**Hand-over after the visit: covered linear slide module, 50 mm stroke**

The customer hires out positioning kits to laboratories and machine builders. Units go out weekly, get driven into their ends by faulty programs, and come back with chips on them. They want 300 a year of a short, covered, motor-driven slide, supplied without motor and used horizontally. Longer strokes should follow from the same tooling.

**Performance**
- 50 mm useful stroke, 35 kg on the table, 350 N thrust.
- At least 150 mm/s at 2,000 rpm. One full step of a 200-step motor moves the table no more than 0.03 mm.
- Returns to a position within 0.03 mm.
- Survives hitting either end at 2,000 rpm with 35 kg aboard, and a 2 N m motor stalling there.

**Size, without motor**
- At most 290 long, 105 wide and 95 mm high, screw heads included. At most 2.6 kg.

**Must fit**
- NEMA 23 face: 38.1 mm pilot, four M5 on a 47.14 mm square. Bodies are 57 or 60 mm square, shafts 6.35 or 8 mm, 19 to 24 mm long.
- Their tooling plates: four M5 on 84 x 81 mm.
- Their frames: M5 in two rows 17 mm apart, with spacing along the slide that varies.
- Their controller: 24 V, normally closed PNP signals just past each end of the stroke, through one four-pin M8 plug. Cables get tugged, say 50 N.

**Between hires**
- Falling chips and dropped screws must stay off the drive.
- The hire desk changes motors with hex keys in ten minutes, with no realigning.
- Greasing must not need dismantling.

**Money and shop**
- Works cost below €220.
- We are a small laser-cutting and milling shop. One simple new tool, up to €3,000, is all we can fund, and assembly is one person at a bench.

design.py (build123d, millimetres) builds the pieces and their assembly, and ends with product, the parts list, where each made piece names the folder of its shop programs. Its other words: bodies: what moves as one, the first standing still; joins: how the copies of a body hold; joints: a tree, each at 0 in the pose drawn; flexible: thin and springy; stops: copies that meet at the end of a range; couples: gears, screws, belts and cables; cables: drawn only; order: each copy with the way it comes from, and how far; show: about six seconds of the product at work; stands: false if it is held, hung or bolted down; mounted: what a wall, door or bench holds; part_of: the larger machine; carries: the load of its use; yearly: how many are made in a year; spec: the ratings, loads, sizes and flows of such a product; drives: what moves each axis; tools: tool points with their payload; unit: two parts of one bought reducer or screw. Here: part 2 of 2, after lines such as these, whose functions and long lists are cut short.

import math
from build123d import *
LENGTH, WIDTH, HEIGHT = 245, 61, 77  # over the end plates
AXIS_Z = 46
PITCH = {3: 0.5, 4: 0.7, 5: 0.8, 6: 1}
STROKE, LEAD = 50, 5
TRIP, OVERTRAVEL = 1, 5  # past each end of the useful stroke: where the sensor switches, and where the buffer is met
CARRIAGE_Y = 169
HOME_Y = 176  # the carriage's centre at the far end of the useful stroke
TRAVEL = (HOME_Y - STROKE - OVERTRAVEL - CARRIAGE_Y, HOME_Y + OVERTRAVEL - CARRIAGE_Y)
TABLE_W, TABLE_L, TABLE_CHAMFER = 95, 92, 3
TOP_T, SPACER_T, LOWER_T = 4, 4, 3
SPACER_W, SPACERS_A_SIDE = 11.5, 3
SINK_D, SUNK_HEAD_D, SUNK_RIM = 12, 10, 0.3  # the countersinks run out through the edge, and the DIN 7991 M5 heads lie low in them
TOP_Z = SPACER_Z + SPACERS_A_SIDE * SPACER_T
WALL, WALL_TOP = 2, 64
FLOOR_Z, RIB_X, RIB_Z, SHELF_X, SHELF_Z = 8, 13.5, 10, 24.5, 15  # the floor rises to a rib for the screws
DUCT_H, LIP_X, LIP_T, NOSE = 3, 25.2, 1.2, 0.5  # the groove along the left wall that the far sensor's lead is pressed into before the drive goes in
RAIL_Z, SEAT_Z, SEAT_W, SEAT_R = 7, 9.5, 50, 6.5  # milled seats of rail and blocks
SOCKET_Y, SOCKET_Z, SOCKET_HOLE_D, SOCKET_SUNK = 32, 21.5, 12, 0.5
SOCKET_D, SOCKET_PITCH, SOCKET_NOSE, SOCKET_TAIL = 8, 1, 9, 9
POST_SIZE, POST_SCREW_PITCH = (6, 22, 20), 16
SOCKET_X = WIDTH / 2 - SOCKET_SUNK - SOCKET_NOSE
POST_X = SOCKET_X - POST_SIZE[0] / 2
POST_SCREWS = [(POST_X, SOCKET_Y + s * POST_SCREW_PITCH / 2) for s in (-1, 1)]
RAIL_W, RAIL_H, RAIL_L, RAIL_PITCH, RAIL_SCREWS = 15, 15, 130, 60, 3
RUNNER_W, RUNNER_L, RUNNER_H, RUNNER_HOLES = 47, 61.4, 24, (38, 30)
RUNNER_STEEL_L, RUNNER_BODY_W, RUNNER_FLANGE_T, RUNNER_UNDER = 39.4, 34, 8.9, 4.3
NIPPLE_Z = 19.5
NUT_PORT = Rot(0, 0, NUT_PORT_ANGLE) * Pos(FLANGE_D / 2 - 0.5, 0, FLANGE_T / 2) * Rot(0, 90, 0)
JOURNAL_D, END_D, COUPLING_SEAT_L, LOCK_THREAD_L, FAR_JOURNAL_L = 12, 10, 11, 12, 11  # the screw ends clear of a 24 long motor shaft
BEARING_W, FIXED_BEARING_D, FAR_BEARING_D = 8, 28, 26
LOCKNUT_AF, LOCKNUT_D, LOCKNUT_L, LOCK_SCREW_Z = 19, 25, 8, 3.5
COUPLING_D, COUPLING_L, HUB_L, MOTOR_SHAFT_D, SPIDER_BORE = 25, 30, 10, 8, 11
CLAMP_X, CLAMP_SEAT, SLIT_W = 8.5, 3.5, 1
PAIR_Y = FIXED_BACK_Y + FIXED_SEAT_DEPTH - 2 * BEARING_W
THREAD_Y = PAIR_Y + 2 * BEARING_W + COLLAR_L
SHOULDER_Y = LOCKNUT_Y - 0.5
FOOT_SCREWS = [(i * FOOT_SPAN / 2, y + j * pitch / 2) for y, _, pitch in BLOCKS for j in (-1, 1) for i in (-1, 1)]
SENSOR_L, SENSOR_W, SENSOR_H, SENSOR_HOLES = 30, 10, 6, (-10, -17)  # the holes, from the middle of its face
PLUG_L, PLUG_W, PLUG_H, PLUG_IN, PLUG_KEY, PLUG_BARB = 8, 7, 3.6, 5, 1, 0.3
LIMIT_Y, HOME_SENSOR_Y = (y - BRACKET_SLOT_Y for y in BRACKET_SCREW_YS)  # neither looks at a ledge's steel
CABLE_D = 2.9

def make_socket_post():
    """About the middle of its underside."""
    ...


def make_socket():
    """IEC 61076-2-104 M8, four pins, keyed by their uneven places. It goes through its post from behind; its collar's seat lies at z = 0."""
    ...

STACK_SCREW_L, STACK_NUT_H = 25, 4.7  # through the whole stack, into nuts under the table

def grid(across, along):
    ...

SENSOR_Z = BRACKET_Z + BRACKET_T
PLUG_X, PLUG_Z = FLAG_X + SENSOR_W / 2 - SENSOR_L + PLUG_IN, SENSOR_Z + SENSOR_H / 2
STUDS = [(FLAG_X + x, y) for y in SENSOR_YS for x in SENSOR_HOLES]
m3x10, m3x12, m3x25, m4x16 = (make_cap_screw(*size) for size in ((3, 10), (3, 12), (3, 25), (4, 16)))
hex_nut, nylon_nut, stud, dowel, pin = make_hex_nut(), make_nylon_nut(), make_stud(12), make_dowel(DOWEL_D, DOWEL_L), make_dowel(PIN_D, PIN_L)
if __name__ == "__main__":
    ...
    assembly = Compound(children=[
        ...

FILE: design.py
        *[Location((x, y, SENSOR_Z + SENSOR_H), (0, 0, 30)) * nylon_nut for x, y in STUDS],  # Sensor nut
        Pos(POST_X, SOCKET_Y, RIB_Z) * make_socket_post(),  # Socket post-1
        *[Pos(x, y, RIB_Z + POST_SIZE[2]) * m3x25 for x, y in POST_SCREWS],  # Post screw
        Location((SOCKET_X - POST_SIZE[0], SOCKET_Y, SOCKET_Z), (0, 90, 0)) * make_socket(),  # Socket-1
    ])


def copies(name, count, first=1):
    return [f"{name}-{k}" for k in range(first, first + count)]


def thread(male, d, pitch, start, end):
    return {"male": male, "d": d, "pitch": pitch, "from": list(start), "to": list(end)}


def turns_to(y):
    """The screw's angle that brings the carriage's centre to y."""
    return (CARRIAGE_Y - y) * 360 / LEAD


def put(names, way=None, travel=0):
    names = [names] if isinstance(names, str) else names
    return {"put": names, "from": way, "travel": travel} if way else {"put": names}


def from_sensor(y):
    """A lead's way from its plug, and down the left wall."""
    return [["frame", [LEAD_X, y, PLUG_Z], LEFT], ["frame", [DUCT_X, y, PLUG_Z - (LEAD_X - DUCT_X)], DOWN]]


UP, DOWN, FRONT, BACK, LEFT, RIGHT = [0, 0, 1], [0, 0, -1], [0, -1, 0], [0, 1, 0], [-1, 0, 0], [1, 0, 0]
BALL_SCREW = "ball screw SFU1605, rolled C7, 16 x 5, 203 long with machined ends, with flanged nut"
PAIRED_BEARING = "angular contact ball bearing 7001 2RS, 12 x 28 x 8, one of a pair matched for light preload"
COUPLING = "jaw coupling D25 L30, clamp hubs bored 10 and 8, 5 N m"
HUB_THREAD = [thread(False, 3, PITCH[3], (CLAMP_X, -SLIT_W / 2, HUB_L / 2), (CLAMP_X, -8, HUB_L / 2))]
ALUMINIUM, STEEL = "aluminium 6061-T6", "mild steel S235"
BLACK, DARK_STEEL, BLACK_SCREW = "#1c1f25 anodised", "blackened steel", "blackened steel"
LEAD_X, LEAD_BEND = PLUG_X - PLUG_L, 12
DUCT_X, DUCT_Z = -WIDTH / 2 + WALL + CABLE_D / 2, SHELF_Z + DUCT_H / 2
TAIL_X, UPPER_LEAD_Z = SOCKET_X - POST_SIZE[0] - SOCKET_TAIL, SOCKET_Z + CABLE_D / 2

product = {
    "name": "Covered ball-screw slide U06B, 50 mm stroke",
    "yearly": 300,
    "pieces": {
        "Base": {"folder": "base", "material": "aluminium 6063-T6", "finish": "aluminium"},
        "Motor plate": {"folder": "motor_plate", "material": STEEL, "finish": DARK_STEEL},
        "End plate": {"folder": "end_plate", "material": STEEL, "finish": DARK_STEEL},
        "Cheek": {"folder": "cheek", "material": STEEL, "finish": DARK_STEEL},
        "Ledge": {"folder": "ledge", "material": STEEL, "finish": DARK_STEEL},
        "Cover": {"folder": "cover", "material": "stainless steel 304", "finish": "stainless steel"},
        "Fixed block": {"folder": "fixed_block", "material": ALUMINIUM, "finish": BLACK},
        "Far block": {"folder": "far_block", "material": ALUMINIUM, "finish": BLACK},
        "Buffer": {"folder": "buffer", "material": "TPU", "finish": "black rubber"},
        "Retainer": {"folder": "retainer", "material": "structural steel S355", "finish": DARK_STEEL},
        "Collar": {"folder": "collar", "material": "free-cutting steel 11SMnPb30", "finish": DARK_STEEL},
        "Nut housing": {"folder": "nut_housing", "material": ALUMINIUM, "finish": "aluminium"},
        "Lower plate": {"folder": "lower_plate", "material": ALUMINIUM, "finish": BLACK},
        "Spacer": {"folder": "spacer", "material": ALUMINIUM, "finish": BLACK},
        "Top plate": {"folder": "top_plate", "material": ALUMINIUM, "finish": BLACK},
        "Sensor bracket": {"folder": "sensor_bracket", "material": "steel DC01", "finish": "zinc steel"},
        "Flag": {"folder": "flag", "material": "steel DC01", "finish": "zinc steel"},
        "Socket post": {"folder": "socket_post", "material": ALUMINIUM, "finish": "aluminium"},
        "Rail": {"bought": f"profile rail HGR15, {RAIL_L} long", "material": "hardened steel", "finish": "steel", "grams": 189},
        "Runner block": {"bought": "flanged runner block HGW15CC for a profile rail", "material": "hardened steel", "finish": "steel", "grams": 170,
                         "threads": [*[thread(False, 5, PITCH[5], (x, y, RUNNER_H), (x, y, RUNNER_H - RUNNER_FLANGE_T)) for x, y in grid(*RUNNER_HOLES)],
                                     thread(False, 4, PITCH[4], (0, RUNNER_L / 2, NIPPLE_Z), (0, RUNNER_L / 2 - 6, NIPPLE_Z))]},
        "Ball screw": {"bought": BALL_SCREW, "material": "hardened steel", "finish": "steel", "grams": 236,
                       "threads": [thread(True, JOURNAL_D, 1, (0, 0, SHOULDER_Y - THREAD_Y), (0, 0, SHOULDER_Y - THREAD_Y + LOCK_THREAD_L))]},
        "Ball nut": {"bought": BALL_SCREW, "material": "hardened steel", "finish": "steel", "grams": 170,
                     "threads": [thread(False, 6, PITCH[6], NUT_PORT.position, (NUT_PORT * Pos(0, 0, -7)).position)]},
        "Fixed bearing outer": {"bought": PAIRED_BEARING, "material": "bearing steel", "finish": "steel", "grams": 15},
        "Fixed bearing inner": {"bought": PAIRED_BEARING, "material": "bearing steel", "finish": "steel", "grams": 6},
        "Far bearing outer": {"bought": "BEARING 6000", "grams": 14},
        "Far bearing inner": {"bought": "BEARING 6000", "grams": 5},
        "Locknut": {"bought": "bearing locknut RN12, M12 x 1", "material": "steel", "finish": DARK_STEEL, "grams": 14,
                    "threads": [thread(False, JOURNAL_D, 1, (0, 0, 0), (0, 0, LOCKNUT_L)),
                                thread(False, 3, PITCH[3], (0, LOCKNUT_AF / 2, LOCK_SCREW_Z), (0, JOURNAL_D / 2, LOCK_SCREW_Z))]},
        "Circlip": {"bought": "circlip DIN 471 10 x 1", "material": "spring steel", "finish": DARK_STEEL, "grams": 0.4, "flexible": True},
        "Screw hub": {"bought": COUPLING, "material": "aluminium", "finish": "aluminium", "grams": 12, "threads": HUB_THREAD},
        "Motor hub": {"bought": COUPLING, "material": "aluminium", "finish": "aluminium", "grams": 13, "threads": HUB_THREAD},
        "Spider": {"bought": COUPLING, "material": "TPU", "finish": "#c0281e plastic", "grams": 3},
        "Reducing sleeve": {"bought": "slit reducing sleeve 6.35 x 8 x 10 with collar, for a clamp hub", "material": "brass", "finish": "brass", "grams": 1.8},
        "Runner nipple": {"bought": "flush grease nipple M4, funnel as DIN 3405", "material": "brass", "finish": "brass", "grams": 1,
                          "threads": [thread(True, 4, PITCH[4], (0, 0, 0), (0, 0, -4))]},
        "Nut nipple": {"bought": "flush grease nipple DIN 3405 M6", "material": "steel", "finish": "zinc steel", "grams": 2,
                       "threads": [thread(True, 6, PITCH[6], (0, 0, 0), (0, 0, -5))]},
        "Sensor": {"bought": "inductive proximity sensor, flat 30 x 10 x 6 with 3-pin socket, PNP NC, 3 mm, 10 to 30 V DC, 10 mA", "material": "PBT", "finish": "#e0a818 plastic", "grams": 4},
        "Sensor plug": {"bought": "keyed 3-pin plug with latch, crimped on its lead, 30 V 1 A", "material": "PA6", "finish": "white plastic", "grams": 0.3},
        "Socket": {"bought": "panel connector M8, 4 pins, keyed, rear-mounted M8 x 1, moulded on two 3-core leads, 30 V 4 A", "material": "brass", "finish": "nickel", "grams": 5,
                   "threads": [thread(True, SOCKET_D, SOCKET_PITCH, (0, 0, 0), (0, 0, POST_SIZE[0] + SOCKET_NOSE))]},
        "Stack nut": {"bought": "ISO4032 M5", "finish": BLACK_SCREW},
        "End screw": {"bought": "ISO4762 M6x12", "finish": "stainless steel"},
        "Far end screw": {"bought": "ISO4762 M6x10", "finish": "stainless steel"},
        "Cover screw": {"bought": "ISO7380 M5x6", "finish": BLACK_SCREW},
        "Stack screw": {"bought": f"countersunk screw DIN 7991 M5 x {STACK_SCREW_L}, 10.9", "material": "steel", "finish": BLACK_SCREW, "grams": 4.2,
                        "threads": [thread(True, 5, PITCH[5], (0, 0, (5 - SUNK_HEAD_D) / 2), (0, 0, SUNK_RIM - STACK_SCREW_L))]},
        "Rail screw": {"bought": "ISO4762 M4x16", "finish": BLACK_SCREW},
        "Block screw": {"bought": "ISO4762 M5x14", "finish": BLACK_SCREW},
        "Flange screw": {"bought": "ISO4762 M5x20", "finish": BLACK_SCREW},
        "Housing screw": {"bought": "ISO4762 M5x45", "finish": BLACK_SCREW},
        "Retainer screw": {"bought": "ISO4762 M3x12", "finish": BLACK_SCREW},
        "Clamp screw": {"bought": "ISO4762 M3x10", "finish": BLACK_SCREW},
        "Lock screw": {"bought": "ISO4026 M3x3", "finish": BLACK_SCREW},  # it bears on the thread through the locknut's brass pad
        "Post screw": {"bought": "ISO4762 M3x25", "finish": BLACK_SCREW},
        "Flag screw": {"bought": "ISO7380 M3x5"},
        "Bracket screw": {"bought": "ISO7380 M3x5"},
        "Sensor stud": {"bought": "STUD M3x12"},
        "Sensor nut": {"bought": "ISO10511 M3"},
        "Dowel": {"bought": "ISO2338 4x8"},
        "Pilot pin": {"bought": "ISO2338 3x10"},
    },
    "bodies": {
        "frame": ["Base-1"],
        "spindle": ["Ball screw-1", *copies("Collar", 2), *copies("Fixed bearing inner", 2), "Far bearing inner-1", "Circlip-1", "Locknut-1", "Lock screw-1",
                    "Screw hub-1", "Spider-1", "Motor hub-1", "Reducing sleeve-1", *copies("Clamp screw", 2)],
        "carriage": ["Runner block-1", "Runner nipple-1", "Ball nut-1", "Nut nipple-1", *copies("Flange screw", 4), "Nut housing-1", *copies("Dowel", 2),
                     "Lower plate-1", *copies("Housing screw", 4), *copies("Spacer", 2 * SPACERS_A_SIDE), "Top plate-1", *copies("Stack screw", 4),
                     *copies("Stack nut", 4), "Flag-1", *copies("Flag screw", 2)],
    },
    "joins": [
        # TIG tacks inside each end bracket; its threads, the pilot and the pins' holes are cut afterwards
        *[[plate, part, "weld"] for plate, k in (("Motor plate-1", 1), ("End plate-1", 2)) for part in (*copies("Cheek", 2, 2 * k - 1), f"Ledge-{k}")],
        *[[f"Ledge-{k}", part, "weld"] for k in (1, 2) for part in copies("Cheek", 2, 2 * k - 1)],
        *[[pin, "Base-1", "press"] for pin in copies("Pilot pin", 2)],
        ["Buffer-1", "Fixed block-1", "press"],
        ["Buffer-2", "Far block-1", "press"],
        *[[f"Sensor plug-{k}", f"Sensor-{k}", "snap"] for k in (1, 2)],
        *[[pin, "Nut housing-1", "press"] for pin in copies("Dowel", 2)],
        *[[stud, f"Sensor bracket-{k}", "press"] for k in (1, 2) for stud in copies("Sensor stud", 2, 2 * k - 1)],  # self-clinching
        ["Screw hub-1", "Ball screw-1", "clamp"],
        ["Motor hub-1", "Reducing sleeve-1", "clamp"],
        ["Circlip-1", "Ball screw-1", "snap"],
    ],
    "joints": [
        {"name": "screw", "type": "hinge", "on": "frame", "moves": "spindle", "at": [0, PAIR_Y + BEARING_W, AXIS_Z], "axis": [0, 1, 0],
         "range": [turns_to(CARRIAGE_Y + TRAVEL[1]), turns_to(CARRIAGE_Y + TRAVEL[0])]},
        {"name": "travel", "type": "slide", "on": "frame", "moves": "carriage", "at": [0, CARRIAGE_Y, RAIL_Z + RAIL_H], "axis": [0, 1, 0], "range": list(TRAVEL)},
    ],
    "stops": [
        {"joint": "travel", "at": TRAVEL[0], "between": ["Ball nut-1", "Buffer-1"]},
        {"joint": "travel", "at": TRAVEL[1], "between": ["Nut housing-1", "Buffer-2"]},
    ],
    "couples": [{"follows": "travel", "drive": "screw", "ratio": -LEAD / 360, "between": ["Ball nut-1", "Ball screw-1"], "unit": True}],  # right-handed
    "drives": [],  # a bare axis: it is sold without a motor
    "tools": [{"on": "Top plate-1", "at": [0, CARRIAGE_Y, TOP_Z + TOP_T], "payload_kg": 35}],
    "carries": [{"on": ["Top plate-1"], "newtons": 345}],
    "stands": False,  # in use it is bolted down
    "part_of": "Cartesian robot or machine, which supplies the motor",
    "mounted": ["Base-1"],
    # Supply: 24 V DC, 20 mA, from the host's controller, fused there at 1 A, on pins 1 (+) and 3 (0 V) of Socket-1.
    # Sensor-1, the motor-end limit, signals on pin 2 through the first cable; Sensor-2, home and far limit, on pin 4 through the second.
    # Both are three-wire and normally closed, so a broken lead stops the axis. The slide is sold without motor, brake and encoder:
    # these, their driver (24 to 48 V, 4 A) and the stop button that cuts it belong to the host machine.
    # Socket, leads and plugs come as one moulded harness, which is laid in the bare base and stays there. A sensor is changed by its plug and two screws.
    "cables": [
        {"d": CABLE_D, "finish": "black rubber", "through": [
            *from_sensor(LIMIT_Y),
            ["frame", [DUCT_X, LIMIT_Y, UPPER_LEAD_Z + LEAD_BEND], DOWN],
            ["frame", [DUCT_X, LIMIT_Y - LEAD_BEND, UPPER_LEAD_Z], FRONT],
            ["frame", [DUCT_X + LEAD_BEND, SOCKET_Y, UPPER_LEAD_Z], RIGHT],
            ["frame", [TAIL_X, SOCKET_Y, UPPER_LEAD_Z], RIGHT]]},
        {"d": CABLE_D, "finish": "black rubber", "through": [
            *from_sensor(HOME_SENSOR_Y),
            ["frame", [DUCT_X, HOME_SENSOR_Y, DUCT_Z + LEAD_BEND], DOWN],
            ["frame", [DUCT_X, HOME_SENSOR_Y - LEAD_BEND, DUCT_Z], FRONT],
            ["frame", [DUCT_X, SOCKET_Y + LEAD_BEND, DUCT_Z], FRONT],
            ["frame", [DUCT_X + LEAD_BEND, SOCKET_Y, DUCT_Z], RIGHT],
            ["frame", [TAIL_X, SOCKET_Y, SOCKET_Z - CABLE_D / 2], RIGHT]]},
    ],
    "order": [
        put("Base-1"),
        put(copies("Pilot pin", 2), FRONT, 12),
        {"group": "harness", "steps": [put("Socket post-1"), put("Socket-1", LEFT, 20)]},
        {"put": ["@harness"], "path": [[-2, 0, 0], [0, 0, 60]]},  # its leads are laid now, and their plugs hang over the left wall
        put(copies("Post screw", 2), UP, 60),
        put("Rail-1", UP, 65),
        put(copies("Rail screw", RAIL_SCREWS), UP, 65),
        put("Runner block-1", BACK, 110),
        put("Runner nipple-1", BACK, 10),
        {"group": "fixed support", "steps": [
            put("Fixed block-1"),
            put(["Fixed bearing outer-2", "Fixed bearing inner-2"], FRONT, 25),
            put(["Fixed bearing outer-1", "Fixed bearing inner-1"], FRONT, 15),
            put("Retainer-1", FRONT, 10),
            put(copies("Retainer screw", 4), FRONT, 15),
            put("Buffer-1", BACK, 10)]},
        {"group": "far support", "steps": [put("Far block-1"), put("Buffer-2", FRONT, 10)]},
        {"group": "drive", "steps": [
            put(["Ball screw-1", "Ball nut-1"]),
            put("Nut nipple-1", RIGHT, 10),
            put("Nut housing-1", BACK, 95),
            put(copies("Dowel", 2), UP, 10),
            put("Collar-1", FRONT, 55),
            put("@fixed support", FRONT, 60),
            put("Collar-2", FRONT, 35),
            put("Locknut-1", FRONT, 30),
            put("Lock screw-1", UP, 8),
            put(["Screw hub-1", "Spider-1", "Motor hub-1"], FRONT, 20),
            put("Reducing sleeve-1", FRONT, 12),
            put("Clamp screw-1", UP, 20),
            put("Clamp screw-2", RIGHT, 20),
            put("@far support", BACK, 25),
            put(["Far bearing outer-1", "Far bearing inner-1"], BACK, 16),
            put("Circlip-1", BACK, 8)]},
        put("@drive", UP, 65),
        put(copies("Block screw", len(FOOT_SCREWS)), UP, 65),
        put("Lower plate-1", UP, 10),
        put(copies("Housing screw", 4), UP, 50),  # with the housing's lip pressed against the runner
        {"put": copies("Flange screw", 4), "path": [[0, -25, 0], [0, 0, 45]]},  # tightened from the open motor end, along the fixed block's scallops
        *[{"group": name, "steps": [
            put(f"Sensor bracket-{k}"),
            put(copies("Sensor stud", 2, 2 * k - 1), DOWN, 14),
            put(f"Sensor-{k}", UP, 14),
            put(copies("Sensor nut", 2, 2 * k - 1), UP, 8)]} for k, name in ((1, "limit sensor"), (2, "home sensor"))],
        put("@limit sensor", UP, 15),
        put("@home sensor", UP, 15),
        put(copies("Bracket screw", 4), UP, 15),
        {"put": copies("Sensor plug", 2), "path": [[-PLUG_IN - 1, 0, 0], [0, 0, 15]]},
        put("Flag-1", UP, 10),
        put(copies("Flag screw", 2), UP, 10),
        {"group": "motor bracket", "steps": [
            put("Motor plate-1"),
            put(copies("Cheek", 2), BACK, 10),
            put("Ledge-1", UP, 10)]},
        {"group": "end bracket", "steps": [
            put("End plate-1"),
            put(copies("Cheek", 2, 3), FRONT, 10),
            put("Ledge-2", UP, 10)]},
        put("@motor bracket", FRONT, 30),
        put(copies("End screw", 2), FRONT, 20),
        put("@end bracket", BACK, 30),
        put(copies("Far end screw", 2), BACK, 20),
        put("Cover-1", UP, 15),
        put(copies("Cover screw", 4), UP, 10),
        *[put(copies("Spacer", 2, 2 * k + 1), UP, 20) for k in range(SPACERS_A_SIDE)],
        put("Top plate-1", UP, 15),
        put(copies("Stack screw", 4), UP, 30),
        put(copies("Stack nut", 4), DOWN, 20),
    ],
    "show": [
        {"move": {"screw": turns_to(HOME_Y)}, "seconds": 0.5},
        {"move": {"screw": turns_to(HOME_Y - STROKE)}, "seconds": 2},
        {"move": {"screw": turns_to(HOME_Y - STROKE / 2)}, "seconds": 1.5},
        {"move": {"screw": turns_to(HOME_Y)}, "seconds": 1.5},
        {"move": {"screw": 0}, "seconds": 0.5},
    ],
    "spec": {"size": [TABLE_W, LENGTH + 12, TOP_Z + TOP_T], "grams": 2000, "volts": 24, "mates": [["Motor plate-1", "NEMA 23"]],
             "work": [{"drive": "screw", "by": "motor", "out": "travel", "travel": STROKE + 2 * OVERTRAVEL, "newtons": 350, "rated": 2000}],
             "loads": [{"joint": "travel", "newtons": 2260}]},  # a 2 N m motor stalled against a buffer
}
